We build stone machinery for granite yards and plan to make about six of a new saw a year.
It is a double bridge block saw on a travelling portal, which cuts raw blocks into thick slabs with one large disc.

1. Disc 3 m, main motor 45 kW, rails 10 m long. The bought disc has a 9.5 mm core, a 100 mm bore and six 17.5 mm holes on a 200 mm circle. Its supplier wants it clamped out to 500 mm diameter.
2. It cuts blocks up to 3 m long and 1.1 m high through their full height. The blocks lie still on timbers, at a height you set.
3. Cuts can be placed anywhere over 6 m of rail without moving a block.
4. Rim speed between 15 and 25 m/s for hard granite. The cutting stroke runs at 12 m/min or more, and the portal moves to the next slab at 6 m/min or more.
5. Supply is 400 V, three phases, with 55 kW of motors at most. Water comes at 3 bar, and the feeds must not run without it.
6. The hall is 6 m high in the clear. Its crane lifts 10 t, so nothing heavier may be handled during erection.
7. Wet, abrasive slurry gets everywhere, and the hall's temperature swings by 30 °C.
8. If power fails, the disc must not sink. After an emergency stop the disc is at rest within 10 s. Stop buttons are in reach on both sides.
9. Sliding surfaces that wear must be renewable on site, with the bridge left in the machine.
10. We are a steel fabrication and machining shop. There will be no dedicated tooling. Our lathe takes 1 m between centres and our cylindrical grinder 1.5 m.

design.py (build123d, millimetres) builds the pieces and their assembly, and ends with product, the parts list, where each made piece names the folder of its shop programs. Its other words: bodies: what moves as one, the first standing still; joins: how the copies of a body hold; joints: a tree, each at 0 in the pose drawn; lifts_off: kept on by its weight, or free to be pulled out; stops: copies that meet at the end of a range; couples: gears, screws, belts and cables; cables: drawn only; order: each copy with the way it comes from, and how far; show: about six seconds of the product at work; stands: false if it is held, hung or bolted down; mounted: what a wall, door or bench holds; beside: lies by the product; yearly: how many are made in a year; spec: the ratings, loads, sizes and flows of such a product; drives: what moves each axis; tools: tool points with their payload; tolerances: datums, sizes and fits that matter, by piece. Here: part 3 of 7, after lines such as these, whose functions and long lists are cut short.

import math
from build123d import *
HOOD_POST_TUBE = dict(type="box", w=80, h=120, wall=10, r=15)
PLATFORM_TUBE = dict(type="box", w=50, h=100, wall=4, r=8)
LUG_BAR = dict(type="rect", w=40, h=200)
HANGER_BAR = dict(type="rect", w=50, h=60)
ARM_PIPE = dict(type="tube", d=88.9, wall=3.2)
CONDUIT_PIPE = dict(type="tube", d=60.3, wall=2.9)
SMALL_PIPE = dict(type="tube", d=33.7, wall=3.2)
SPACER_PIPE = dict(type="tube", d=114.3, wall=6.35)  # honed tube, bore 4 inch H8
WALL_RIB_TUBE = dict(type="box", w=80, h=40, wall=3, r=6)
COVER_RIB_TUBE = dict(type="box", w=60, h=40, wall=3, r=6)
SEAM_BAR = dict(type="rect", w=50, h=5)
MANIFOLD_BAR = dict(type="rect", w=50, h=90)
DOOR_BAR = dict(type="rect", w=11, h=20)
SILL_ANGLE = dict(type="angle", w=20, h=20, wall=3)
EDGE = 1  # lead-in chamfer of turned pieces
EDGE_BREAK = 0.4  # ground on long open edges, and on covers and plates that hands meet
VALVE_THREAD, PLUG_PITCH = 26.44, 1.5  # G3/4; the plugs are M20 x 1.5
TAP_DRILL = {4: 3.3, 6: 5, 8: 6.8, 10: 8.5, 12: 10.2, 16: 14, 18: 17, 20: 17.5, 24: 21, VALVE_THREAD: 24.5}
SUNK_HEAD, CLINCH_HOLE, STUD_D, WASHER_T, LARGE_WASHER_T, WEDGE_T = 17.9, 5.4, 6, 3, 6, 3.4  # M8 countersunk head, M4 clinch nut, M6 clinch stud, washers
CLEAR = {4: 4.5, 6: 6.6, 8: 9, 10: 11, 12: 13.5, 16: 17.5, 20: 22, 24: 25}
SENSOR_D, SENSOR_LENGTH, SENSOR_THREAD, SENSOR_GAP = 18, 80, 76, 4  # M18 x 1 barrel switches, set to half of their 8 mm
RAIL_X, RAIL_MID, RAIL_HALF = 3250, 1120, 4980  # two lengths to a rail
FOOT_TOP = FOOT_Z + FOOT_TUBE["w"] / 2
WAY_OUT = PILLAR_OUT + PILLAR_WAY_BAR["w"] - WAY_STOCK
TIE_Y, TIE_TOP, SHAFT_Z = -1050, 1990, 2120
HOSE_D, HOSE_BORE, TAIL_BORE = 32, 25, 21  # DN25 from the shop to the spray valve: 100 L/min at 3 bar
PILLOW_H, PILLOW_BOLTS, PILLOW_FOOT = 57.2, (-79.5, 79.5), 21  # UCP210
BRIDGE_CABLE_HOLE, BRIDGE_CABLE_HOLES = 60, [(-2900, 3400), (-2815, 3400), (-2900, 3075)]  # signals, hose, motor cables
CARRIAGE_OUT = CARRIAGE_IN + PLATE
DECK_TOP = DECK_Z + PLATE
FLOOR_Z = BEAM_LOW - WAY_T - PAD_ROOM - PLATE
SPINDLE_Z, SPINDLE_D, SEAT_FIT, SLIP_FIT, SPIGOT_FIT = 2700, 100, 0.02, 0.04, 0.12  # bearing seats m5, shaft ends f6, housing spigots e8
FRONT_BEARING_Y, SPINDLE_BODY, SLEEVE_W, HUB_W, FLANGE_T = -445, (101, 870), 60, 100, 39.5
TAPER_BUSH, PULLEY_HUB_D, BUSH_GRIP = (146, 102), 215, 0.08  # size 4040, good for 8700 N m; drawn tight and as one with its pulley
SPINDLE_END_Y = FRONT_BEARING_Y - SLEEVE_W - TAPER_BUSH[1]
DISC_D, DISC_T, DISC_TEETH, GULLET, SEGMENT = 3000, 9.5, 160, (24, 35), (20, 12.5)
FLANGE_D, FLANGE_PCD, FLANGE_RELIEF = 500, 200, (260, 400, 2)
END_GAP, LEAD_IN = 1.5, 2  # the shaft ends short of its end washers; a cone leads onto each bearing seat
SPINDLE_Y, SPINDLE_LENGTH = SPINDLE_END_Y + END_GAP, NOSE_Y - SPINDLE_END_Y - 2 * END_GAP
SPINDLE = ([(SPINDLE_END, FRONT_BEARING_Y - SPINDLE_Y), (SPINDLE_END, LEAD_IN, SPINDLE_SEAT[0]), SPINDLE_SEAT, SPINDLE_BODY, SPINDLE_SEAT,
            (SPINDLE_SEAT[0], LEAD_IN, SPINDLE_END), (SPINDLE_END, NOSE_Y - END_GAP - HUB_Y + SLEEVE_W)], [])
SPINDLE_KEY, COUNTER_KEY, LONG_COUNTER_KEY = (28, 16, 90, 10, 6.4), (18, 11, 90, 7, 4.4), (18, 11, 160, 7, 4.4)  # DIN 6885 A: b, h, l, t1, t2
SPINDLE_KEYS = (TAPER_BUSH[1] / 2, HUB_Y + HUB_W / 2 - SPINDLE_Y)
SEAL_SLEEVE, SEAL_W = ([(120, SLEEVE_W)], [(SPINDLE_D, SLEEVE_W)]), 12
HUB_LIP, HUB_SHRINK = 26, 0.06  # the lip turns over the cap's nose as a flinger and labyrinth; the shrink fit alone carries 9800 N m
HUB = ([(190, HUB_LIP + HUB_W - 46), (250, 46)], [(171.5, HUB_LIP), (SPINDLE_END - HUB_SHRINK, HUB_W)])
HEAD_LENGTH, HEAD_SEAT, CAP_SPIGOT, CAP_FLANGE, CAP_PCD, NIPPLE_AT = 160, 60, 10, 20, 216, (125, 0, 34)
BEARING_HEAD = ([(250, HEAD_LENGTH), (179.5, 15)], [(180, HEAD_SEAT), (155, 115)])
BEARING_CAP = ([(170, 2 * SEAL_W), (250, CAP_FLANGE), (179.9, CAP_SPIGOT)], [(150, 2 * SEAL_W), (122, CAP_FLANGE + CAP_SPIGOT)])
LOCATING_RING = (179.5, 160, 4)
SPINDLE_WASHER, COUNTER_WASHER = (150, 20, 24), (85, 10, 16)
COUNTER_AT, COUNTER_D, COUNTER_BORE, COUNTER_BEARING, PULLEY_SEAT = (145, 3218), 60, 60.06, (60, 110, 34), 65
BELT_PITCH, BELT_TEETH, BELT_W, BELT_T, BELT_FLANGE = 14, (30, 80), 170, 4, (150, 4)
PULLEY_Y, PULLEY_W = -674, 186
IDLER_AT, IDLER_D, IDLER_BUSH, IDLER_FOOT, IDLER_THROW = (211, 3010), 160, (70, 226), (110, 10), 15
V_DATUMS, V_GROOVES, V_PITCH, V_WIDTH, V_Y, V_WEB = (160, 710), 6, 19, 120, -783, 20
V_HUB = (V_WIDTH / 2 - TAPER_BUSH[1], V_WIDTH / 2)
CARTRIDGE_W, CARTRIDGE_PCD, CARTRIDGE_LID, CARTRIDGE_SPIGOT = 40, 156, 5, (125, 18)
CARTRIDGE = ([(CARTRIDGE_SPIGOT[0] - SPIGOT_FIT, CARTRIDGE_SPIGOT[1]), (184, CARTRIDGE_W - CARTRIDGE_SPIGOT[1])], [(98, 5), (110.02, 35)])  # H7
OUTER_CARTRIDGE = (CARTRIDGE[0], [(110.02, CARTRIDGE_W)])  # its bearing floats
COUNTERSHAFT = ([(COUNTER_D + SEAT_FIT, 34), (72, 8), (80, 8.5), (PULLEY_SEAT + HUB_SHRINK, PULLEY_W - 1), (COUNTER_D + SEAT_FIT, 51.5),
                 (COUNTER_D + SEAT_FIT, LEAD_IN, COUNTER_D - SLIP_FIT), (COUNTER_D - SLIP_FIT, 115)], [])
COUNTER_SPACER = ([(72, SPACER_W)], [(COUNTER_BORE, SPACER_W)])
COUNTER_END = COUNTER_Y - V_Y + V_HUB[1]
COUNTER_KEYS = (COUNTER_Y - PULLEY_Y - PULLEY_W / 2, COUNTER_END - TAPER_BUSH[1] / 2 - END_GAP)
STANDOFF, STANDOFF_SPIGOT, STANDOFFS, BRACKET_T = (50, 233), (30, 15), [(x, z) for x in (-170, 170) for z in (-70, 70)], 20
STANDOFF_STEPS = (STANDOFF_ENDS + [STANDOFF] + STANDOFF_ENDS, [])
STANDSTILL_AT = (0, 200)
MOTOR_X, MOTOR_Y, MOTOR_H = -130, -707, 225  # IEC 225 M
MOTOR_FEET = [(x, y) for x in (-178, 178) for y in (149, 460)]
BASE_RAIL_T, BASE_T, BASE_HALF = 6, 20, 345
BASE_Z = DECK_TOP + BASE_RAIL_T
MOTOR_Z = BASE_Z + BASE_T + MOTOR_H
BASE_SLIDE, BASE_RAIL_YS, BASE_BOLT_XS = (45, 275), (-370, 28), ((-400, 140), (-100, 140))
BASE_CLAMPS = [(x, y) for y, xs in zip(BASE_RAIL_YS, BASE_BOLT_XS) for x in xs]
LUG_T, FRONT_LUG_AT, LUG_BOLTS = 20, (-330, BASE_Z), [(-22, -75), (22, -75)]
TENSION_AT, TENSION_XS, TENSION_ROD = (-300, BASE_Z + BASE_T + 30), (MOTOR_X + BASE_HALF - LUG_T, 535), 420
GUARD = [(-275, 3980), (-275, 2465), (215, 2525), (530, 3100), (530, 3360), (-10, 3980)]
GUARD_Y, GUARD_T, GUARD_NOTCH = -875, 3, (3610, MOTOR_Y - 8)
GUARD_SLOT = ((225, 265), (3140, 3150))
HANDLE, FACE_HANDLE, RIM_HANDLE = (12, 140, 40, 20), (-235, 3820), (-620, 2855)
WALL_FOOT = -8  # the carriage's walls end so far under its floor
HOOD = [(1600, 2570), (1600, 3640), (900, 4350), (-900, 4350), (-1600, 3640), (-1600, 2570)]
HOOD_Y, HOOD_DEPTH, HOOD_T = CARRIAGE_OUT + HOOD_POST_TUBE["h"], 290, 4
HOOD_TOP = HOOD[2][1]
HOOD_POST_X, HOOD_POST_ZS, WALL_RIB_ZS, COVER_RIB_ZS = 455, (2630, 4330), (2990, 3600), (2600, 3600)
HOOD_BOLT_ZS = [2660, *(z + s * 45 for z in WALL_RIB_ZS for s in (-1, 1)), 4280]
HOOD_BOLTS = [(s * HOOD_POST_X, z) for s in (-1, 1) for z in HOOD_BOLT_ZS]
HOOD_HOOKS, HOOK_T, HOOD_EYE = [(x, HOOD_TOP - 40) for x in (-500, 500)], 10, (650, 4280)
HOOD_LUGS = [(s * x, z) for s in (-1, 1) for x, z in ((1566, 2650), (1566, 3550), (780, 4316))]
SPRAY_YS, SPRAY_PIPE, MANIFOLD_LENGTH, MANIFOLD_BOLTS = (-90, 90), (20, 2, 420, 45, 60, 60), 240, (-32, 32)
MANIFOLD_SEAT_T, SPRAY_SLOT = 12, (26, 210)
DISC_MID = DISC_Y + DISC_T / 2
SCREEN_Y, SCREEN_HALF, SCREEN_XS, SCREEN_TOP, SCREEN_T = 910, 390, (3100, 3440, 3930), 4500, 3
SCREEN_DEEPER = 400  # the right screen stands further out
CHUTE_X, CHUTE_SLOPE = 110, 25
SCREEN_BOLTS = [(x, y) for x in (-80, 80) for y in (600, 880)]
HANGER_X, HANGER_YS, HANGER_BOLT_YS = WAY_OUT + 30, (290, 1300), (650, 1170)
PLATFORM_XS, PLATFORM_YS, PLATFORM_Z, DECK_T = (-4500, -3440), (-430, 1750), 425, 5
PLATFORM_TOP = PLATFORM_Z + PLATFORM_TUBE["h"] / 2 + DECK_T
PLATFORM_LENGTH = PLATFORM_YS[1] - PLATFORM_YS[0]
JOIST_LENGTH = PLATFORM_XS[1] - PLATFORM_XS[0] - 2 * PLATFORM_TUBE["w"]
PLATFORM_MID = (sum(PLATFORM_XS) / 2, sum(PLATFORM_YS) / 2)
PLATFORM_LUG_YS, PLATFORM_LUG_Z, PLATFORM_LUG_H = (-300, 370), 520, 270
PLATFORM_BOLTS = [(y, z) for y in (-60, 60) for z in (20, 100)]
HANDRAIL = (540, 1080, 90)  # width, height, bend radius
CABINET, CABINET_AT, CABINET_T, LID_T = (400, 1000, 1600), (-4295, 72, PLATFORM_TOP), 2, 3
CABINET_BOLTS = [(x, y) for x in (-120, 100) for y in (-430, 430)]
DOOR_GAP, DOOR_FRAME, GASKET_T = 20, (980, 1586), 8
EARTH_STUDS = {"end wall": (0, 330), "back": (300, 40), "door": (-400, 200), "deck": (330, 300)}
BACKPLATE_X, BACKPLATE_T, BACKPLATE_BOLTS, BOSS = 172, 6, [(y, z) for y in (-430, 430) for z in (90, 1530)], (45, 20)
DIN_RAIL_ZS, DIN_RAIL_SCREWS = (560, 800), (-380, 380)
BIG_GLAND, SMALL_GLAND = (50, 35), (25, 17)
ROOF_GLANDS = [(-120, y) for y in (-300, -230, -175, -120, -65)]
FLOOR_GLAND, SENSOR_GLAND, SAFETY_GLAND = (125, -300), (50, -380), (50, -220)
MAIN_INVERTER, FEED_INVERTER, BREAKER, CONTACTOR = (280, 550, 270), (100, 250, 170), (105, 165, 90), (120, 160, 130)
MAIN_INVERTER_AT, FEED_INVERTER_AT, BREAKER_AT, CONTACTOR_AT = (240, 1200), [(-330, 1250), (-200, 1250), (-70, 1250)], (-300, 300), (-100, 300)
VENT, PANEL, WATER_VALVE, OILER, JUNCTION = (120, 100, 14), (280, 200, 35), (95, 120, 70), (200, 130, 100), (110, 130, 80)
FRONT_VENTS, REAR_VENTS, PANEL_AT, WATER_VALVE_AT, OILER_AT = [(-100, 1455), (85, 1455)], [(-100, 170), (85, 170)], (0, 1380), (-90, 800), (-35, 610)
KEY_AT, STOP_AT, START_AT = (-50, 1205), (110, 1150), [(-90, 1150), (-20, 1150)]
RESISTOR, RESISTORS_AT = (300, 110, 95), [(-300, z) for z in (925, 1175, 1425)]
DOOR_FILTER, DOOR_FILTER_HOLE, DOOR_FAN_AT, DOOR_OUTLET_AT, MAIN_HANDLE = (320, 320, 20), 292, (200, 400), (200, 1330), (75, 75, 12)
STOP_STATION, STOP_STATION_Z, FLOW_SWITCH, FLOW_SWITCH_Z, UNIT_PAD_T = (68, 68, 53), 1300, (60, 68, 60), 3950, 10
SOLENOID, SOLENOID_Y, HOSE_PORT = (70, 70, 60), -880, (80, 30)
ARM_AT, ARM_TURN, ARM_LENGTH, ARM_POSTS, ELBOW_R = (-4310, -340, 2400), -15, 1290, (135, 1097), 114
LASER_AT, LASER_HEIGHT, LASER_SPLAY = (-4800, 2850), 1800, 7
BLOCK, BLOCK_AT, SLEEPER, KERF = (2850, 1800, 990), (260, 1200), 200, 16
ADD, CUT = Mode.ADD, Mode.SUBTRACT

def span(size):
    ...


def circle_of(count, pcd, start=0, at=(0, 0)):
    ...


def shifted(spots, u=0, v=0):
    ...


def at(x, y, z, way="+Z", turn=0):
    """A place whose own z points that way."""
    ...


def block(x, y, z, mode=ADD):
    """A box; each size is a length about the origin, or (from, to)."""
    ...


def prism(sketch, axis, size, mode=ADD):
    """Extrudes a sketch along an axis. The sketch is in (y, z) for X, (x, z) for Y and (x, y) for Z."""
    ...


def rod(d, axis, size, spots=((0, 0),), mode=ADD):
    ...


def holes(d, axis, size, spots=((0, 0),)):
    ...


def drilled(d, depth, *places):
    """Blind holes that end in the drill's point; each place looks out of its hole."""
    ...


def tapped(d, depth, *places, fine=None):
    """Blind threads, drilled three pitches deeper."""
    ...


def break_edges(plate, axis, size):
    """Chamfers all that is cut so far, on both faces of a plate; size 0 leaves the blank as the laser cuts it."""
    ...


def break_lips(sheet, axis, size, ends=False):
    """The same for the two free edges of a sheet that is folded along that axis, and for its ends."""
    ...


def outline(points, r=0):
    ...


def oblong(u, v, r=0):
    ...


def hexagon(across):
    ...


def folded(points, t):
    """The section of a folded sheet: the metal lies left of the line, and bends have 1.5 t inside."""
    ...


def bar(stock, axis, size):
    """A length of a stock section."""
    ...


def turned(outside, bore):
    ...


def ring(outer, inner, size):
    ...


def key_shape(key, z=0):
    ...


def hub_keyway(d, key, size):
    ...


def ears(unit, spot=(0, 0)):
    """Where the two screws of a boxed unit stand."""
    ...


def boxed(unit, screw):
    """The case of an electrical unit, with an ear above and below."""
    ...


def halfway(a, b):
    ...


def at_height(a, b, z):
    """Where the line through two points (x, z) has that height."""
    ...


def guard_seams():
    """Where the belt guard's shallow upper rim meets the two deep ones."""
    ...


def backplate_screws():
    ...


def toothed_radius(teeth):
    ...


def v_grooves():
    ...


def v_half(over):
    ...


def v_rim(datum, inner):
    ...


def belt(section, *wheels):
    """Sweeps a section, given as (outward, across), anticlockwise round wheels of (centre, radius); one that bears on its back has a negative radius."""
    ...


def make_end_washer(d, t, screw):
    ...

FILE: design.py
def make_bearing_head():
    with BuildPart() as piece:
        turned(*BEARING_HEAD)
        tapped(10, 22, *[at(x, y, 0, "-Z") for x, y in circle_of(4, CAP_PCD, 45)])
        holes(TAP_DRILL[6], "X", (0, NIPPLE_AT[0]), [NIPPLE_AT[1:]])  # to the bearing's grease groove
        holes(6, "X", (NIPPLE_AT[0] - 9, NIPPLE_AT[0]), [NIPPLE_AT[1:]])
    return piece.part


def make_bearing_cap():
    with BuildPart() as piece:
        turned(*BEARING_CAP)
        holes(CLEAR[10], "Z", (2 * SEAL_W, 2 * SEAL_W + CAP_FLANGE), circle_of(4, CAP_PCD, 45))
    return piece.part


def make_locating_ring():
    with BuildPart() as piece:
        ring(*LOCATING_RING[:2], (0, LOCATING_RING[2]))
    return piece.part


def make_shaft_seal():
    with BuildPart() as piece:
        revolve(Plane.XZ * outline([(60, 0), (75, 0), (75, 12), (72, 12), (72, 3), (64, 3), (64, 9), (60, 9)]), Axis.Z)
    return piece.part


def make_spindle():
    with BuildPart() as piece:
        turned(*SPINDLE)
        for z in SPINDLE_KEYS:
            prism(key_shape(SPINDLE_KEY, z), "X", (SPINDLE_D / 2 - SPINDLE_KEY[3], SPINDLE_D), CUT)
        tapped(24, 48, at(0, 0, 0, "-Z"), at(0, 0, SPINDLE_LENGTH))
    return piece.part


def make_spindle_spacer():
    with BuildPart() as piece:
        bar(SPACER_PIPE, "Z", (0, SPINDLE_BODY[1]))
    return piece.part


def make_seal_sleeve():
    with BuildPart() as piece:
        turned(*SEAL_SLEEVE)
    return piece.part


def make_key(key):
    """Its underside lies on x = 0."""
    with BuildPart() as piece:
        prism(key_shape(key), "X", (0, key[1]))
    return piece.part


def make_fixed_flange():
    with BuildPart() as piece:
        turned(*HUB)
        hub_keyway(SPINDLE_D, SPINDLE_KEY, (0, HUB_LIP + HUB_W))
        tapped(16, 32, *[at(x, y, HUB_LIP + HUB_W) for x, y in circle_of(6, FLANGE_PCD, 30)])
    return piece.part


def make_disc_flange():
    """Relieved on top, so that it grips the disc at its rim and round the bolts."""
    with BuildPart() as piece:
        ring(FLANGE_D, SPINDLE_D, (-FLANGE_T, 0))
        chamfer(piece.edges().group_by(Axis.Z)[-1].sort_by(SortBy.RADIUS)[0], EDGE)
        with BuildSketch():
            Circle(FLANGE_RELIEF[1] / 2)
            Circle(FLANGE_RELIEF[0] / 2, mode=CUT)
        extrude(amount=-FLANGE_RELIEF[2], mode=CUT)
        holes(CLEAR[16], "Z", (-FLANGE_T, 0), circle_of(6, FLANGE_PCD, 30))
    return piece.part


def make_disc():
    with BuildPart() as piece:
        tip, floor, half = DISC_D / 2, DISC_D / 2 - SEGMENT[0] - GULLET[1], GULLET[0] / 2
        gullet = [(tip, -half), (floor + half, -half), (floor, 0), (floor + half, half), (tip, half)]
        rim = [[Vector(*p).rotate(Axis.Z, 360 * k / DISC_TEETH) for p in gullet] for k in range(DISC_TEETH)]
        edges = [e for (a, b, c, d, f), after in zip(rim, rim[1:] + rim[:1])
                 for e in (Edge.make_line(a, b), Edge.make_three_point_arc(b, c, d), Edge.make_line(d, f), Edge.make_line(f, after[0]))]
        prism(Face(Wire(edges)), "Z", SEGMENT[1])
        for s in (-1, 1):
            holes(DISC_D - 2 * SEGMENT[0], "Z", (s * DISC_T / 2, s * SEGMENT[1]))  # the core is thinner than the segments
        holes(SPINDLE_D, "Z", DISC_T)
        holes(CLEAR[16], "Z", DISC_T, circle_of(6, FLANGE_PCD, 30))
    return piece.part


def make_spindle_washer():
    return make_end_washer(*SPINDLE_WASHER)


# ---------------------------------------------------------------- belt drive
def toothed_rim(teeth, width):
    with BuildSketch() as section:
        Circle(toothed_radius(teeth))
        with PolarLocations(toothed_radius(teeth) - 1.5, teeth):
            Circle(4.4, mode=CUT)
    prism(section.sketch, "Z", (0, width))


def bushed_hub(d, key, size, face):
    """A hub with its taper bush, whose three screws show on the face."""
    ring(PULLEY_HUB_D, d - BUSH_GRIP, size)
    hub_keyway(d, key, size)
    holes(14, "Z", (face - 12, face + 12), circle_of(3, TAPER_BUSH[0] + 25, 60))


def make_spindle_pulley():
    with BuildPart() as piece:
        start = SPINDLE_END_Y - PULLEY_Y
        toothed_rim(BELT_TEETH[1], PULLEY_W)
        holes(300, "Z", (0, start + 10))
        holes(300, "Z", (start + 50, PULLEY_W))
        bushed_hub(SPINDLE_D, SPINDLE_KEY, (start, start + TAPER_BUSH[1]), start)
    return piece.part


def make_counter_pulley():
    with BuildPart() as piece:
        width = PULLEY_W - 2 * BELT_FLANGE[1]
        toothed_rim(BELT_TEETH[0], width)
        holes(PULLEY_SEAT, "Z", (0, width))
        hub_keyway(PULLEY_SEAT, LONG_COUNTER_KEY, (0, width))
    return piece.part


def make_belt_flange():
    """Clamped to each side of the small pulley; the outer one comes off, after the bracket, to change the belt."""
    with BuildPart() as piece:
        ring(BELT_FLANGE[0], PULLEY_SEAT + 0.4, (0, BELT_FLANGE[1]))
    return piece.part


def make_idler_bush():
    """Turned by its hexagon about the bolt, which then clamps it."""
    with BuildPart() as piece:
        d, length = IDLER_BUSH
        start = -PULLEY_Y - PULLEY_W + BELT_FLANGE[1] - CARRIAGE_OUT
        rod(d, "Z", (0, length))
        rod(IDLER_FOOT[0], "Z", (0, IDLER_FOOT[1]))
        prism(hexagon(75), "Z", (IDLER_FOOT[1], start - 8))
        rod(d + 30, "Z", (start + 10, start + BELT_W - 2))
        holes(CLEAR[24], "Z", (0, length), [(0, -IDLER_THROW)])
    return piece.part


def make_idler_roller():
    with BuildPart() as piece:
        turned([(IDLER_D, PULLEY_W - 2 * BELT_FLANGE[1])], [(IDLER_BUSH[0] + 2, PULLEY_W - 2 * BELT_FLANGE[1])])
        holes(IDLER_BUSH[0] + 30.1, "Z", (9.95, BELT_W - 1.95))
    return piece.part


def make_motor_pulley():
    with BuildPart() as piece:
        v_rim(V_DATUMS[0], COUNTER_D - 0.04)
        hub_keyway(COUNTER_D, COUNTER_KEY, V_WIDTH)
    return piece.part


def make_large_pulley():
    with BuildPart() as piece:
        web = (V_HUB[0], V_HUB[0] + V_WEB)
        v_rim(V_DATUMS[1], V_DATUMS[1] - 60)
        rod(V_DATUMS[1] - 50, "Z", web)
        holes(150, "Z", web, circle_of(6, 2 * STANDSTILL_AT[1]))
        bushed_hub(COUNTER_D, COUNTER_KEY, V_HUB, V_HUB[1])
    return piece.part


def make_toothed_belt():
    with BuildPart() as piece:
        small, large = (toothed_radius(teeth) for teeth in BELT_TEETH)
        belt(oblong((0.02, BELT_T - 0.02), BELT_W), (COUNTER_AT, small), ((0, SPINDLE_Z), large), (IDLER_AT, -IDLER_D / 2 - BELT_T))
    return piece.part


def make_v_belt():
    """Six ribs under one band."""
    with BuildPart() as piece:
        ribs = [(r, z + s * (v_half(r) - 0.02)) for z in v_grooves() for r, s in ((4.5, -1), (-9.5, -1), (-9.5, 1), (4.5, 1))]
        section = outline(ribs + [(7, ribs[-1][1]), (7, ribs[0][1])])
        belt(section, (COUNTER_AT, V_DATUMS[1] / 2), ((MOTOR_X, MOTOR_Z), V_DATUMS[0] / 2))
    return piece.part


def make_countershaft():
    with BuildPart() as piece:
        turned(*COUNTERSHAFT)
        for d, key, z in zip((PULLEY_SEAT, COUNTER_D), (LONG_COUNTER_KEY, COUNTER_KEY), COUNTER_KEYS):
            prism(key_shape(key, z), "X", (d / 2 - key[3], d), CUT)
        tapped(16, 32, at(0, 0, COUNTER_END - END_GAP))
    return piece.part


def make_counter_spacer():
    with BuildPart() as piece:
        turned(*COUNTER_SPACER)
    return piece.part


def make_counter_washer():
    return make_end_washer(*COUNTER_WASHER)


def make_cartridge(steps=CARTRIDGE):
    with BuildPart() as piece:
        turned(*steps)
        holes(CLEAR[12], "Z", (0, CARTRIDGE_W), circle_of(4, CARTRIDGE_PCD, 45))
    return piece.part


def make_outer_cartridge():
    return make_cartridge(OUTER_CARTRIDGE)


def make_cartridge_lid():
    with BuildPart() as piece:
        ring(CARTRIDGE[0][1][0], CARTRIDGE[1][0][0], (0, CARTRIDGE_LID))
        holes(CLEAR[12], "Z", (0, CARTRIDGE_LID), circle_of(4, CARTRIDGE_PCD, 45))
    return piece.part


def make_standoff():
    with BuildPart() as piece:
        turned(*STANDOFF_STEPS)
        tapped(16, 40, at(0, 0, STANDOFF[1] + 2 * STANDOFF_SPIGOT[1]))
    return piece.part


def make_counter_bracket():
    with BuildPart() as piece:
        prism(outline([(-210, -110), (210, -110), (210, 110), (40, 240), (-40, 240), (-210, 110)], 25), "Z", (0, BRACKET_T))
        holes(CARTRIDGE_SPIGOT[0], "Z", (0, BRACKET_T))
        holes(STANDOFF_SPIGOT[0], "Z", (0, BRACKET_T), STANDOFFS)
        holes(12, "Z", (0, BRACKET_T), circle_of(4, CARTRIDGE_PCD, 45))
        holes(SENSOR_D, "Z", (0, BRACKET_T), [STANDSTILL_AT])
    return piece.part


def make_main_stator():
    """Origin on the axis at the shaft's shoulder; the shaft points to -y."""
    with BuildPart() as piece:
        rod(450, "Y", (520, 705))
        fillet(piece.edges().sort_by(Axis.Y)[-1], 45)
        rod(200, "Y", (0, 25))
        rod(390, "Y", (25, 520))
        with BuildSketch(Plane.XZ.offset(-60)):
            with PolarLocations(205, 23, -20, 220, endpoint=True):
                Rectangle(36, 8)
        extrude(amount=-450)
        for s in (-1, 1):
            block((s * 110, s * 218), (110, 500), (-MOTOR_H, 28 - MOTOR_H))
            block((s * 110, s * 140), (110, 500), (-MOTOR_H, -120))
        prism(oblong(190, (90, 270), 10), "Z", (160, 240))
        prism(oblong(240, (70, 290), 20), "Z", (240, 335))  # terminal box
        for z in range(-120, 121, 40):
            block(2 * math.sqrt(165**2 - z**2), (697, 705), (z - 10, z + 10), CUT)  # fan grille
        holes(70.1, "Y", (0, 600))
        holes(232, "Y", (110, 450))
        holes(19, "Z", (-MOTOR_H, 28 - MOTOR_H), MOTOR_FEET)
    return piece.part


def make_main_rotor():
    """Along z from the shaft's shoulder."""
    with BuildPart() as piece:
        rod(COUNTER_D, "Z", (0, 140))
        rod(70, "Z", (-595, 0))
        rod(230, "Z", (-449.9, -110.1))
        block((0, COUNTER_D / 2 + 4), COUNTER_KEY[0], (20, 130))
    return piece.part


def make_motor_base():
    """Slides on two rails; the tension screw sets it, and four bolts clamp it."""
    with BuildPart() as piece:
        left, right = BASE_SLIDE
        (front, rear), (front_xs, rear_xs) = BASE_RAIL_YS, BASE_BOLT_XS
        prism(oblong((MOTOR_X - BASE_HALF, MOTOR_X + BASE_HALF), (-CARRIAGE_OUT - LUG_T, rear + 30), 5), "Z", (0, BASE_T))
        prism(oblong((MOTOR_X - 225, MOTOR_X + 225), (MOTOR_Y + 105, front), 10), "Z", (0, BASE_T))
        holes(16, "Z", (0, BASE_T), shifted(MOTOR_FEET, MOTOR_X, MOTOR_Y))
        for start, end, y in [(x - left, x + left, front) for x in front_xs] + [(rear_xs[0] - right, rear_xs[1] + left, rear)]:
            with BuildSketch() as slot, Locations(((start + end) / 2, y)):
                SlotCenterToCenter(end - start, 18)
            prism(slot.sketch, "Z", (0, BASE_T), CUT)
    return piece.part


def make_base_rail():
    with BuildPart() as piece:
        prism(oblong((MOTOR_X - BASE_HALF - BASE_SLIDE[0], MOTOR_X + BASE_HALF + BASE_SLIDE[1]), 56, 5), "Z", (0, BASE_RAIL_T))
        holes(CLEAR[16], "Z", (0, BASE_RAIL_T), [(x, 0) for x in sorted({x for x, _ in BASE_CLAMPS})])
    return piece.part


def make_tension_lug(foot=DECK_TOP):
    """Origin on the tension screw."""
    with BuildPart() as piece:
        low = foot - TENSION_AT[1]
        prism(outline([(-40, low), (40, low), (28, 28), (-28, 28)]), "X", (0, LUG_T))
        holes(CLEAR[20], "X", (0, LUG_T))
    return piece.part


def make_base_lug():
    return make_tension_lug(BASE_Z + BASE_T)


def make_front_lug():
    """Props the motor base where it overhangs."""
    with BuildPart() as piece:
        block(92, (-115, 0), (0, LUG_T))
        fillet(piece.edges().filter_by(Axis.Z).group_by(Axis.Y)[0], 36)
        holes(CLEAR[12], "Z", (0, LUG_T), LUG_BOLTS)
    return piece.part


def make_guard_face(edge=EDGE_BREAK):
    with BuildPart() as piece:
        prism(outline(shifted(GUARD, 0, -SPINDLE_Z), 2.5 * GUARD_T), "Y", (-GUARD_T, 0))
        prism(oblong(GUARD_SLOT[0], [z - SPINDLE_Z for z in GUARD_SLOT[1]], 4), "Y", (-GUARD_T, 0), CUT)  # shows whether the pulley turns
        break_edges(piece, Axis.Y, edge)
    return piece.part


def make_upper_guard_rim():
    """Shallow, in front of the motor."""
    with BuildPart() as piece:
        left, right = guard_seams()
        prism(folded(shifted([right, GUARD[5], GUARD[0], left], 0, -SPINDLE_Z), GUARD_T), "Y", (0, GUARD_NOTCH[1] - GUARD_Y))
    return piece.part


def make_left_guard_rim():
    with BuildPart() as piece:
        prism(folded(shifted([guard_seams()[0], GUARD[1], halfway(*GUARD[1:3])], 0, -SPINDLE_Z), GUARD_T), "Y", (0, -CARRIAGE_OUT - GUARD_Y - 1))
    return piece.part


def make_right_guard_rim():
    with BuildPart() as piece:
        prism(folded(shifted([halfway(*GUARD[1:3]), *GUARD[2:5], guard_seams()[1]], 0, -SPINDLE_Z), GUARD_T), "Y", (0, -CARRIAGE_OUT - GUARD_Y - 1))
    return piece.part


def make_lug(hole):
    with BuildPart() as piece:
        prism(oblong(60, 60, 3), "Z", (0, 8))
        holes(hole, "Z", (0, 8))
    return piece.part


def make_guard_lug():
    return make_lug(CLEAR[10])


def make_guard_back():
    """Closes the guard under the carriage's front, round the bearing head."""
    with BuildPart() as piece:
        top, (x, z) = FLOOR_Z + WALL_FOOT, GUARD[1]
        prism(outline(shifted([at_height(*GUARD[:2], top), *GUARD[1:3], at_height(*GUARD[2:4], top)], 0, -SPINDLE_Z)), "Y", (0, GUARD_T))
        holes(BEARING_HEAD[0][0][0] + 2, "Y", (0, GUARD_T))
        prism(oblong((x + 10, x + 50), (z + 12 - SPINDLE_Z, z + 18 - SPINDLE_Z), 2), "Y", (0, GUARD_T), CUT)  # drain
    return piece.part


def make_guard_hook():
    """A lug of the guard rests in it while the bolts are out; origin under the lug, on the wall."""
    with BuildPart() as piece:
        prism(outline([(0, 0), (-9, 0), (-11, 8), (-21, 8), (-21, -14), (0, -35)]), "X", HOOK_T)
    return piece.part


def make_guard_handle():
    with BuildPart() as piece:
        d, width, high, r = HANDLE
        with BuildLine(Plane.XZ):
            FilletPolyline((0, 0), (0, high), (width, high), (width, 0), radius=r)
        with BuildSketch():
            Circle(d / 2)
        sweep()
    return piece.part


def make_lifting_eye():
    """Stands on z = 0, and takes a 1 t shackle."""
    with BuildPart() as piece:
        block(70, HOOK_T, (0, 70))
        fillet(piece.edges().filter_by(Axis.Y).group_by(Axis.Z)[-1], 30)
        holes(32, "Y", HOOK_T, [(0, 35)])
    return piece.part


# ---------------------------------------------------------------- hood and water
def make_hood_post():
    with BuildPart() as piece:
        bar(HOOD_POST_TUBE, "Z", HOOD_POST_ZS)
        holes(10, "Y", (0, HOOD_POST_TUBE["h"]), [(0, z) for z in HOOD_BOLT_ZS])
    return piece.part


def make_hood_wall(edge=EDGE_BREAK):
    """The hood's pieces have their origin on the spindle's axis."""
    with BuildPart() as piece:
        prism(outline(shifted(HOOD, 0, -SPINDLE_Z), 2.5 * HOOD_T), "Y", (0, HOOD_T))
        break_edges(piece, Axis.Y, edge)
        holes(HUB[0][0][0] + 10, "Y", (0, HOOD_T))
        holes(CLEAR[10], "Y", (0, HOOD_T), shifted(HOOD_BOLTS, 0, -SPINDLE_Z))
    return piece.part


def make_hood_rim():
    with BuildPart() as piece:
        prism(folded(shifted(HOOD, 0, -SPINDLE_Z), HOOD_T), "Y", (HOOD_T, HOOD_T + HOOD_DEPTH))
        roof = (HOOD_TOP - SPINDLE_Z - HOOD_T, HOOD_TOP - SPINDLE_Z)
        prism(oblong(SPRAY_SLOT[0], [DISC_MID - HOOD_Y + y for y in span(SPRAY_SLOT[1])], 12), "Z", roof, CUT)
    return piece.part


def make_manifold_seat():
    with BuildPart() as piece:
        prism(oblong(120, MANIFOLD_LENGTH + 20, 5), "Z", (0, MANIFOLD_SEAT_T))
        prism(oblong(*SPRAY_SLOT, 12), "Z", (0, MANIFOLD_SEAT_T), CUT)
        holes(8, "Z", (0, MANIFOLD_SEAT_T), [(x, 0) for x in MANIFOLD_BOLTS])
    return piece.part


def make_hood_cover(edge=EDGE_BREAK):
    with BuildPart() as piece:
        prism(outline(shifted(HOOD, 0, -SPINDLE_Z), 2.5 * HOOD_T), "Y", (0, HOOD_T))
        break_edges(piece, Axis.Y, edge)
        holes(CLEAR[8], "Y", (0, HOOD_T), shifted(HOOD_LUGS, 0, -SPINDLE_Z))
        for x, z in shifted(HOOD_HOOKS, 0, -SPINDLE_Z):
            prism(oblong((x - 8, x + 8), (z - 44, z), 2), "Y", (0, HOOD_T), CUT)
    return piece.part


def make_hood_lug():
    return make_lug(8)


def make_hood_stiffener():
    with BuildPart() as piece:
        block(1400, 10, 50)
    return piece.part


def make_wall_rib():
    """Runs inside the wall from rim to rim, over both posts."""
    with BuildPart() as piece:
        bar(WALL_RIB_TUBE, "X", 2 * (HOOD[0][0] - HOOD_T))
    return piece.part


def make_cover_rib():
    with BuildPart() as piece:
        bar(COVER_RIB_TUBE, "X", 2 * HOOD[0][0] - 200)
    return piece.part


def make_hood_hook():
    """The cover hangs on two of these while its bolts are out, until the crane lifts it by 13; origin where it rests."""
    with BuildPart() as piece:
        roof = HOOD_TOP - HOOD_T - HOOD_HOOKS[0][1]
        prism(outline([(-120, roof), (-2, roof), (-2, 0), (6, 0), (10, 12), (22, 12), (22, -28), (-20, -28), (-120, roof - 15)]), "X", HOOK_T)
    return piece.part

def make_unit_pad():
    """Carries a stop station or the flow switch."""
    with BuildPart() as piece:
        prism(oblong(68, 112, 5), "Z", (0, UNIT_PAD_T))
        holes(6, "Z", (0, UNIT_PAD_T), ears(STOP_STATION))
    return piece.part


def make_inline_unit(unit, head):
    """A valve or switch with a hose tail toward -x and +x, and its coil or contact on top."""
    with BuildPart() as piece:
        reach, z = HOSE_PORT
        boxed(unit, 6)
        rod(HOSE_D, "X", 2 * reach, [(0, z)])
        rod(40, "Z", (unit[2], unit[2] + head))
        holes(HOSE_BORE, "X", 2 * reach, [(0, z)])
    return piece.part


def make_manifold():
    with BuildPart() as piece:
        bar(MANIFOLD_BAR, "Y", MANIFOLD_LENGTH)
        half = MANIFOLD_BAR["w"] / 2
        holes(20 - PLUG_PITCH, "Y", MANIFOLD_LENGTH)
        for s in (-1, 1):
            holes(20, "Y", (s * MANIFOLD_LENGTH / 2, s * (MANIFOLD_LENGTH / 2 - 16)))
        drilled(SPRAY_PIPE[0], half, *[at(0, y, -half, "-Z") for y in SPRAY_YS])
        drilled(TAP_DRILL[VALVE_THREAD], half, at(0, 0, half))
        holes(VALVE_THREAD, "Z", (half - 18, half))
        holes(CLEAR[8], "Z", 2 * half, [(x, 0) for x in MANIFOLD_BOLTS])
    return piece.part


def make_spray_pipe():
    """Down from z = 0, then toward the disc at +y."""
    with BuildPart() as piece:
        d, wall, drop, angle, radius, tip = SPRAY_PIPE
        with BuildLine(Plane.YZ):
            Line((0, 0), (0, -drop))
            a = math.radians(angle)
            end = (radius * (1 - math.cos(a)), -drop - radius * math.sin(a))
            TangentArc((0, -drop), end, tangent=(0, -1))
            Line(end, (end[0] + tip * math.sin(a), end[1] - tip * math.cos(a)))
        with BuildSketch():
            Circle(d / 2)
            Circle(d / 2 - wall, mode=CUT)
        sweep()
    return piece.part


def make_spray_valve():
    """Angle valve with a hose tail toward -y and a handwheel on top."""
    with BuildPart() as piece:
        rod(VALVE_THREAD, "Z", (-14, 0))
        prism(hexagon(41), "Z", (0, 20))
        rod(44, "Z", (20, 85))
        rod(HOSE_D + 4, "Y", (-70, 0), [(0, 55)])
        rod(14, "Z", (85, 150))
        rod(80, "Z", (150, 185))
        holes(19, "Z", (-14, 66))
        holes(HOSE_BORE, "Z", (10, 70))
        holes(HOSE_BORE - 1, "Y", (-70, 0), [(0, 55)])
    return piece.part


# ---------------------------------------------------------------- screens
def make_screen_back():
    """The screen's pieces have their origin over the foot's middle."""
    with BuildPart() as piece:
        inner, outer = SCREEN_XS[1] - RAIL_X, SCREEN_XS[2] - RAIL_X
        prism(folded([(inner, -SCREEN_HALF), (outer, -SCREEN_HALF), (outer, SCREEN_HALF), (inner, SCREEN_HALF)], SCREEN_T), "Z", (PLATFORM_TOP + 5 - FOOT_TOP, SCREEN_TOP - FOOT_TOP))
    return piece.part


def make_screen_wing(more=0, edge=EDGE_BREAK):
    with BuildPart() as piece:
        width = SCREEN_XS[1] - SCREEN_XS[0] + more
        prism(folded([(width, 0), (SCREEN_T, 0), (SCREEN_T, 20)], SCREEN_T), "Z", SCREEN_TOP - FOOT_TOP - 1)
        break_lips(piece, Axis.Z, edge)
    return piece.part


def make_deep_screen_wing(edge=EDGE_BREAK):
    return make_screen_wing(SCREEN_DEEPER, edge)


def make_screen_floor(more=0, edge=EDGE_BREAK):
    with BuildPart() as piece:
        prism(oblong((SCREEN_XS[0] - RAIL_X + SCREEN_T, SCREEN_XS[2] + more - RAIL_X - SCREEN_T), 2 * (SCREEN_HALF - SCREEN_T), 20), "Z", (0, 8))
        break_edges(piece, Axis.Z, edge)
        holes(CLEAR[10], "Z", (0, 8), [(x, s * (y - SCREEN_Y)) for x, y in SCREEN_BOLTS for s in (-1, 1)])
    return piece.part


def make_deep_screen_floor(edge=EDGE_BREAK):
    return make_screen_floor(SCREEN_DEEPER, edge)


def make_screen_chute(more=0):
    """Sheds the slurry toward the pit."""
    with BuildPart() as piece:
        run = SCREEN_XS[2] + more - RAIL_X - SCREEN_T - CHUTE_X
        prism(oblong((0, math.floor(run / math.cos(math.radians(CHUTE_SLOPE)))), 2 * (SCREEN_HALF - SCREEN_T), 10), "Z", (0, SCREEN_T))
    return piece.part


def make_deep_screen_chute():
    return make_screen_chute(SCREEN_DEEPER)


def make_seam_strip():
    with BuildPart() as piece:
        bar(SEAM_BAR, "Z", (0, SCREEN_TOP - FOOT_TOP - 20))
    return piece.part


def make_screen_roof(more=0, edge=EDGE_BREAK):
    with BuildPart() as piece:
        prism(oblong((WAY_OUT - RAIL_X, SCREEN_XS[2] + more - RAIL_X + 15), 2 * SCREEN_HALF + 30, 8), "Z", (0, 6))
        break_edges(piece, Axis.Z, edge)
        holes(CLEAR[10], "Z", (0, 6), [(HANGER_X - RAIL_X, y - SCREEN_Y) for y in HANGER_BOLT_YS])
    return piece.part


def make_deep_screen_roof(edge=EDGE_BREAK):
    return make_screen_roof(SCREEN_DEEPER, edge)


def make_screen_hanger():
    with BuildPart() as piece:
        bar(HANGER_BAR, "Y", (0, HANGER_YS[1] - HANGER_YS[0]))
        holes(10, "Z", HANGER_BAR["w"], [(0, y - HANGER_YS[0]) for y in HANGER_BOLT_YS])
    return piece.part


def make_hose_hook():
    """The wash-down hose hangs on it."""
    with BuildPart() as piece:
        prism(folded([(0, 80), (0, 0), (110, 0), (110, 50)], 4), "X", 60)
    return piece.part


# ---------------------------------------------------------------- platform and cabinet
def make_platform_beam():
    with BuildPart() as piece:
        bar(PLATFORM_TUBE, "X", PLATFORM_LENGTH)
    return piece.part


def make_platform_joist():
    with BuildPart() as piece:
        bar(PLATFORM_TUBE, "X", JOIST_LENGTH)
    return piece.part


def make_platform_lug():
    with BuildPart() as piece:
        bar(LUG_BAR, "Z", PLATFORM_LUG_H)
        holes(CLEAR[16], "X", LUG_BAR["w"], PLATFORM_BOLTS)
    return piece.part


def make_platform_deck(edge=EDGE_BREAK):
    with BuildPart() as piece:
        under = (CABINET_AT[0] - PLATFORM_MID[0], CABINET_AT[1] - PLATFORM_MID[1])
        prism(oblong(PLATFORM_XS[1] - PLATFORM_XS[0], PLATFORM_LENGTH, 5), "Z", (-DECK_T, 0))
        break_edges(piece, Axis.Z, edge)
        holes(CLEAR[8], "Z", (-DECK_T, 0), shifted(CABINET_BOLTS, *under))
        holes(STUD_D, "Z", (-DECK_T, 0), shifted([EARTH_STUDS["deck"]], *under))
        holes(80, "Z", (-DECK_T, 0), shifted([FLOOR_GLAND, SENSOR_GLAND, SAFETY_GLAND], *under))
    return piece.part


def make_handrail():
    with BuildPart() as piece:
        w, h, r = HANDRAIL
        with BuildLine(Plane.XZ):
            FilletPolyline((0, 0), (0, h), (w, h), (w, 0), radius=r)
        with BuildSketch():
            Circle(SMALL_PIPE["d"] / 2)
            Circle(SMALL_PIPE["d"] / 2 - SMALL_PIPE["wall"], mode=CUT)
        sweep()
    return piece.part


def make_knee_rail(edge=EDGE_BREAK):
    with BuildPart() as piece:
        block(HANDRAIL[0] - SMALL_PIPE["d"], 6, 40)
        break_edges(piece, Axis.Y, edge)
    return piece.part


def make_cabinet_shell(edge=EDGE_BREAK):
    """The cabinet has its origin in the middle of its base; the door is at -x."""
    with BuildPart() as piece:
        x, y = CABINET[0] / 2, CABINET[1] / 2
        prism(folded([(DOOR_GAP - x, 30 - y), (DOOR_GAP - x, -y), (x, -y), (x, y), (DOOR_GAP - x, y), (DOOR_GAP - x, y - 30)], CABINET_T), "Z", (LID_T, CABINET[2] - LID_T))
        break_lips(piece, Axis.Z, edge)
        front, rear = (-y, CABINET_T - y), (y - CABINET_T, y)
        for wall, vents, others, buttons in ((front, FRONT_VENTS, [(WATER_VALVE, WATER_VALVE_AT), (OILER, OILER_AT)], [KEY_AT]), (rear, REAR_VENTS, [(PANEL, PANEL_AT)], [STOP_AT, *START_AT])):
            holes(92, "Y", wall, vents)
            holes(22.3, "Y", wall, buttons + [spot for _, spot in others])
            holes(CLINCH_HOLE, "Y", wall, [e for unit, spot in others + [(VENT, v) for v in vents] for e in ears(unit, spot)])
        holes(STUD_D, "Y", rear, [EARTH_STUDS["end wall"]])
        holes(STUD_D, "X", (x - CABINET_T, x), [EARTH_STUDS["back"]])
        holes(22.3, "X", (x - CABINET_T, x), RESISTORS_AT)
        holes(CLINCH_HOLE, "X", (x - CABINET_T, x), [e for spot in RESISTORS_AT for e in ears(RESISTOR, spot)])
    return piece.part


def make_cabinet_floor(edge=EDGE_BREAK):
    with BuildPart() as piece:
        prism(oblong(*CABINET[:2], 5), "Z", (0, LID_T))
        break_edges(piece, Axis.Z, edge)
        holes(CLEAR[8], "Z", (0, LID_T), CABINET_BOLTS)
        holes(BIG_GLAND[0] + 0.4, "Z", (0, LID_T), [FLOOR_GLAND])
        holes(SMALL_GLAND[0] + 0.4, "Z", (0, LID_T), [SENSOR_GLAND, SAFETY_GLAND])
    return piece.part


def make_cabinet_roof(edge=EDGE_BREAK):
    with BuildPart() as piece:
        prism(oblong(*CABINET[:2], 5), "Z", (-LID_T, 0))
        break_edges(piece, Axis.Z, edge)
        holes(BIG_GLAND[0] + 0.4, "Z", (-LID_T, 0), ROOF_GLANDS[:1])
        holes(SMALL_GLAND[0] + 0.4, "Z", (-LID_T, 0), ROOF_GLANDS[1:])
    return piece.part


def make_cabinet_sill():
    with BuildPart() as piece:
        bar(SILL_ANGLE, "Y", CABINET[1] - 60)
    return piece.part


def make_cabinet_door(edge=EDGE_BREAK):
    with BuildPart() as piece:
        y = CABINET[1] / 2
        prism(folded([(DOOR_GAP - 1, y), (0, y), (0, -y), (DOOR_GAP - 1, -y)], CABINET_T), "Z", CABINET[2] - 12)
        break_lips(piece, Axis.Z, edge, ends=True)
        fan, outlet, handle = shifted([DOOR_FAN_AT, DOOR_OUTLET_AT, BREAKER_AT], 0, -CABINET[2] / 2)
        holes(22.3, "X", (0, CABINET_T), [(y - 60, 0), handle])
        holes(CLINCH_HOLE, "X", (0, CABINET_T), ears(DOOR_FILTER, fan) + ears(DOOR_FILTER, outlet) + ears(MAIN_HANDLE, handle))
        for spot in (fan, outlet):
            prism(Pos(*spot) * oblong(DOOR_FILTER_HOLE, DOOR_FILTER_HOLE, 3), "X", (0, CABINET_T), CUT)
        holes(STUD_D, "X", (0, CABINET_T), shifted([EARTH_STUDS["door"]], 0, -CABINET[2] / 2))
    return piece.part


def make_door_stile():
    """The frame stiffens the door and carries its gasket."""
    with BuildPart() as piece:
        bar(DOOR_BAR, "Z", DOOR_FRAME[1])
    return piece.part


def make_door_rail():
    with BuildPart() as piece:
        bar(DOOR_BAR, "Z", DOOR_FRAME[0] - 2 * DOOR_BAR["h"])
    return piece.part


def make_door_gasket():
    """Drawn free; the shut door squeezes it from 8 to 7, with 30 N a metre. Its hollow is left out"""
    with BuildPart() as piece:
        block((0, GASKET_T), *DOOR_FRAME)
        block((0, GASKET_T), *(size - 2 * DOOR_BAR["h"] for size in DOOR_FRAME), CUT)
    return piece.part


def make_clinch_nut():
    with BuildPart() as piece:
        ring(7.9, 4, (0, 2))
        ring(CLINCH_HOLE, 4, (-0.9, 0))
    return piece.part


def make_earth_stud():
    with BuildPart() as piece:
        rod(STUD_D, "Z", (0, 16))
        chamfer(piece.edges().sort_by(Axis.Z)[-1], 0.6)
    return piece.part


def make_earth_lug():
    """Its barrel points along +x."""
    with BuildPart() as piece:
        block((0, 24), 8, (0, 1.5))
        ring(13, STUD_D + 0.4, (0, 1.5))
        rod(7, "X", (12, 24), [(0, 4)])
    return piece.part


def make_hinge_pin():
    with BuildPart() as piece:
        rod(16, "Z", (-50, 0), [(0, -8)])
        block((1, 22), (-6, 0), (-50, 0))
        rod(9, "Z", (0, 30), [(0, -8)])
    return piece.part


def make_hinge_socket():
    with BuildPart() as piece:
        rod(16, "Z", (0, 50), [(0, -8)])
        block((-16, -1), (-6, 0), (0, 50))
        holes(9.1, "Z", (0, 32), [(0, -8)])
    return piece.part


def make_door_lock():
    with BuildPart() as piece:
        rod(22, "Z", (-28, 0))
        rod(34, "Z", (0, 6))
        holes(15, "Z", (-4, 6))
        rod(5, "Z", (-4, 5))  # for a 5 mm double-bit key
        block(11, 2, (-4, 3))
    return piece.part


def make_lock_tongue():
    with BuildPart() as piece:
        prism(outline([(-12, -26), (12, -26), (12, -24.5), (3, -22), (-3, -22), (-12, -24.5)]), "Y", (0, 45))  # its ramps draw the door in
        ring(30, 22, (-26, -CABINET_T))
    return piece.part


def make_backplate_boss():
    with BuildPart() as piece:
        ring(BOSS[0], 8, (0, BOSS[1]))
    return piece.part


def make_backplate():
    with BuildPart() as piece:
        prism(oblong(910, (60, 1560), 5), "X", (0, BACKPLATE_T))
        holes(CLEAR[8], "X", (0, BACKPLATE_T), BACKPLATE_BOLTS)
        holes(6, "X", (0, BACKPLATE_T), backplate_screws() + [(y, z) for y in DIN_RAIL_SCREWS for z in DIN_RAIL_ZS])
    return piece.part


def make_din_rail():
    """EN 60715 top hat, 35 x 7.5."""
    with BuildPart() as piece:
        block(800, 27, (0, 7.5))
        block(800, 35, (6.5, 7.5))
        block(800, 25, (1, 7.5), CUT)
        holes(CLEAR[6], "Z", (0, 1), [(x, 0) for x in DIN_RAIL_SCREWS])
    return piece.part


def make_din_unit(w, h, d, ways):
    """Clips on the top hat rail, whose face is z = 0."""
    with BuildPart() as piece:
        block(w, h, (-4, d * 0.7))
        block(w, 45, (0, d))
        block(w, 35, (-1, 0), CUT)
        block(w, 34, (-4, 0), CUT)
        holes(5, "Z", (d * 0.7 - 5, d), [((k + 0.5) * w / ways - w / 2, s * (h / 2 - 7)) for k in range(ways) for s in (-1, 1)])
    return piece.part


def make_inverter(unit):
    with BuildPart() as piece:
        w, h, d = unit
        boxed(unit, 6)
        block(0.5 * w, (0.1 * h, 0.35 * h), (d, d + 8))  # keypad
        for k in range(-2, 3):
            block((k * w / 6 - 3, k * w / 6 + 3), (-0.4 * h, -0.1 * h), (d - 3, d), CUT)
    return piece.part


def make_switchgear(unit):
    with BuildPart() as piece:
        w, h, d = unit
        boxed(unit, 6)
        block(0.3 * w, 0.25 * h, (d, d + 15))
        holes(14, "Z", (d - 15, d), [(k * w / 3, s * (h / 2 - 15)) for k in (-1, 0, 1) for s in (-1, 1)])
    return piece.part


def make_main_breaker():
    with BuildPart() as piece:
        add(make_switchgear(BREAKER))
        block(8, 8, (BREAKER[2], BACKPLATE_X + CABINET[0] / 2 - 10))  # the shaft to the door's handle
    return piece.part


def make_main_handle():
    """Takes the breaker's shaft as the door shuts, and holds the door while it is on."""
    with BuildPart() as piece:
        boxed(MAIN_HANDLE, 4)
        rod(56, "Z", (MAIN_HANDLE[2], 22))
        prism(oblong(70, 18, 6), "Z", (22, 48))
        holes(9, "Y", 18, [(x, 36) for x in (-20, 0, 20)])  # for padlocks
        rod(22, "Z", (-35, 0))
        block(8.2, 8.2, (-35, -5), CUT)
    return piece.part


def make_resistor():
    with BuildPart() as piece:
        w, h, d = RESISTOR
        boxed(RESISTOR, 4)
        for x in range(-120, 121, 20):
            block((x - 3, x + 3), h - 30, (d - 3, d), CUT)
    return piece.part


def make_door_filter(depth):
    with BuildPart() as piece:
        boxed(DOOR_FILTER, 4)
        prism(oblong(DOOR_FILTER_HOLE - 2, DOOR_FILTER_HOLE - 2, 5), "Z", (-depth, 0))
        for y in range(-125, 126, 25):
            block(DOOR_FILTER_HOLE - 22, (y - 9, y + 9), (5 - depth, DOOR_FILTER[2]), CUT)
    return piece.part


def make_stop_station():
    with BuildPart() as piece:
        boxed(STOP_STATION, 6)
        holes(22, "Z", (STOP_STATION[2] - 16, STOP_STATION[2]))
    return piece.part


def make_vent():
    with BuildPart() as piece:
        boxed(VENT, 4)
        rod(90, "Z", (-40, 0))
        for y in range(-36, 37, 12):
            block(VENT[0] - 20, (y - 3, y + 3), (-30, VENT[2]), CUT)
    return piece.part


def make_operator_panel():
    with BuildPart() as piece:
        boxed(PANEL, 4)
        block(PANEL[0] - 50, PANEL[1] - 50, (PANEL[2] - 2, PANEL[2]), CUT)
    return piece.part


def make_water_switch():
    with BuildPart() as piece:
        boxed(WATER_VALVE, 4)
        rod(30, "X", (0, 140), [(-40, 35)])
        rod(50, "Z", (0, WATER_VALVE[2] + 12), [(0, 20)])
    return piece.part


def make_oiler():
    with BuildPart() as piece:
        boxed(OILER, 4)
        rod(36, "Y", (0, OILER[1] / 2 + 15), [(50, 55)])  # filler cap
    return piece.part


def make_oiler_tank():
    with BuildPart() as piece:
        prism(oblong((-95, -10), OILER[1] - 10, 8), "Z", (0, 25))
    return piece.part


def make_button(head, high):
    with BuildPart() as piece:
        rod(head, "Z", (high - 14, high))
        fillet(piece.edges().sort_by(Axis.Z)[-1], 4)
        rod(22, "Z", (-14, high - 14))
        rod(29.5, "Z", (0, 8))
    return piece.part


def make_contact_block():
    with BuildPart() as piece:
        block(30, 42, (-50, -CABINET_T))
        holes(22, "Z", (-16, 0))
    return piece.part


def make_gland(thread, bore):
    with BuildPart() as piece:
        prism(hexagon(thread + 6), "Z", (0, 8))
        rod(thread + 4, "Z", (8, 30))
        rod(thread, "Z", (-12, 0))
        holes(bore, "Z", (-12, 30))
    return piece.part


def make_gland_nut(thread):
    with BuildPart() as piece:
        prism(hexagon(thread + 8), "Z", (0, 6))
        holes(thread, "Z", (0, 6))
    return piece.part


def make_cable_arm():
    with BuildPart() as piece:
        bar(ARM_PIPE, "X", (0, ARM_LENGTH))
    return piece.part


def make_cable_bush(bore, rim):
    """Keeps the cables off a sawn or drilled edge."""
    with BuildPart() as piece:
        ring(rim, bore - 4, (0, 5))
        fillet(piece.edges().group_by(Axis.Z)[-1], 2)
        ring(bore, bore - 4, (-15, 0))
    return piece.part


def make_beam_bush():
    return make_cable_bush(BRIDGE_CABLE_HOLE, BRIDGE_CABLE_HOLE + 8)


def make_arm_bush():
    return make_cable_bush(ARM_PIPE["d"] - 2 * ARM_PIPE["wall"], ARM_PIPE["d"])


def make_conduit_bush():
    return make_cable_bush(CONDUIT_PIPE["d"] - 2 * CONDUIT_PIPE["wall"], CONDUIT_PIPE["d"])


def make_arm_elbow():
    with BuildPart() as piece:
        with BuildSketch(Plane.YZ):
            Circle(ARM_PIPE["d"] / 2)
            Circle(ARM_PIPE["d"] / 2 - ARM_PIPE["wall"], mode=CUT)
        revolve(axis=Axis((0, 0, -ELBOW_R), (0, 1, 0)), revolution_arc=90)
    return piece.part


def make_cabinet_post():
    with BuildPart() as piece:
        bar(SMALL_PIPE, "Z", (CABINET_AT[2] + CABINET[2] - ARM_AT[2], -ARM_PIPE["d"] / 2))
    return piece.part


def make_strut_post():
    with BuildPart() as piece:
        bar(SMALL_PIPE, "Z", (TIE_TOP - ARM_AT[2], -ARM_PIPE["d"] / 2))
    return piece.part


# ---------------------------------------------------------------- alignment laser
def make_laser_foot(edge=EDGE_BREAK):
    with BuildPart() as piece:
        prism(oblong(300, 560, 20), "Z", (0, 8))
        break_edges(piece, Axis.Z, edge)
    return piece.part


def make_laser_leg():
    """Along z between two parallel mitres."""
    with BuildPart() as piece:
        length = LASER_HEIGHT / math.cos(math.radians(LASER_SPLAY))
        bar(SMALL_PIPE, "Z", (-10, length + 10))
        mitre = Plane.XY.rotated((LASER_SPLAY, 0, 0))
        split(bisect_by=mitre)
        split(bisect_by=Plane((0, 0, length), z_dir=-mitre.z_dir))
    return piece.part


def make_laser_table():
    with BuildPart() as piece:
        prism(oblong(150, 110, 10), "Z", (0, 8))
        holes(6, "Z", (0, 8), [(-55, 0), (55, 0)])
    return piece.part


def make_line_laser():
    with BuildPart() as piece:
        boxed((50, 90, 60), 6)
        rod(40, "Y", (-45, 45), [(0, 75)])
    return piece.part


# ---------------------------------------------------------------- the work
def make_stone_block():
    """With the cut that the disc has made."""
    with BuildPart() as piece:
        block(*BLOCK[:2], (0, BLOCK[2]))
        chamfer(piece.edges(), 40)
        cut = DISC_MID - BLOCK_AT[1]
        block(BLOCK[0], (cut - KERF / 2, cut + KERF / 2), (90, BLOCK[2]), CUT)
    return piece.part


def make_sleeper():
    with BuildPart() as piece:
        block(SLEEPER, BLOCK[1] + 500, (0, SLEEPER))
    return piece.part


# ---------------------------------------------------------------- catalogue units
PILLOW_BLOCK_L = 206  # length of the foot
PILLOW_BLOCK_A = 60  # width of the foot
PILLOW_BLOCK_HOLE = 20  # bolt slot width
PILLOW_BLOCK_SLOT = 25  # bolt slot length
PILLOW_BLOCK_TOP = 114  # height in all
PILLOW_BLOCK_BODY = 38  # width of the housing round the bearing
PILLOW_BLOCK_SEAT = 90  # ball seat of the insert
PILLOW_BLOCK_BO = 24  # insert's outer ring width
PILLOW_BLOCK_RIM = 62.5  # inner ring's outside


def make_pillow_block_housing():
    hub = PILLOW_BLOCK_TOP - PILLOW_H
    with BuildPart() as housing:
        with BuildSketch():
            RectangleRounded(PILLOW_BLOCK_L, PILLOW_BLOCK_A, 0.3 * PILLOW_BLOCK_A)
        extrude(amount=PILLOW_FOOT)
        fillet(housing.edges().group_by(Axis.Z)[-1], 2)
        with BuildSketch(Plane.XZ):
            with Locations((0, PILLOW_H)):
                Circle(hub)
            Polygon((-1.12 * hub, 0.5 * PILLOW_FOOT), (1.12 * hub, 0.5 * PILLOW_FOOT), (hub, PILLOW_H), (-hub, PILLOW_H), align=None)
        extrude(amount=PILLOW_BLOCK_BODY / 2, both=True)
        split(bisect_by=Plane.XY)  # nothing hangs below the foot
        with Locations(Pos(0, 0, PILLOW_H) * Rot(0, 40, 0)):  # the grease nipple
            Cylinder(3.5, hub + 3, align=(Align.CENTER, Align.CENTER, Align.MIN))
            Cylinder(2.2, hub + 7, align=(Align.CENTER, Align.CENTER, Align.MIN))
        with Locations((0, 0, PILLOW_H)):
            Sphere(PILLOW_BLOCK_SEAT / 2 + 0.2, mode=Mode.SUBTRACT)  # the insert swivels in this seat
        with Locations((0, PILLOW_BLOCK_BODY / 2, PILLOW_H)):
            Box(PILLOW_BLOCK_BO + 0.6, PILLOW_BLOCK_BODY, PILLOW_BLOCK_SEAT + 0.4, mode=Mode.SUBTRACT)  # the insert goes in here, turned on edge
        Box(1.7 * hub, PILLOW_BLOCK_A - 14, 0.6 * PILLOW_FOOT, mode=Mode.SUBTRACT)  # hollow below
        with BuildSketch():
            with Locations(*[(x, 0) for x in PILLOW_BOLTS]):
                SlotOverall(PILLOW_BLOCK_SLOT, PILLOW_BLOCK_HOLE)
        extrude(amount=PILLOW_FOOT, mode=Mode.SUBTRACT)
    return housing.part
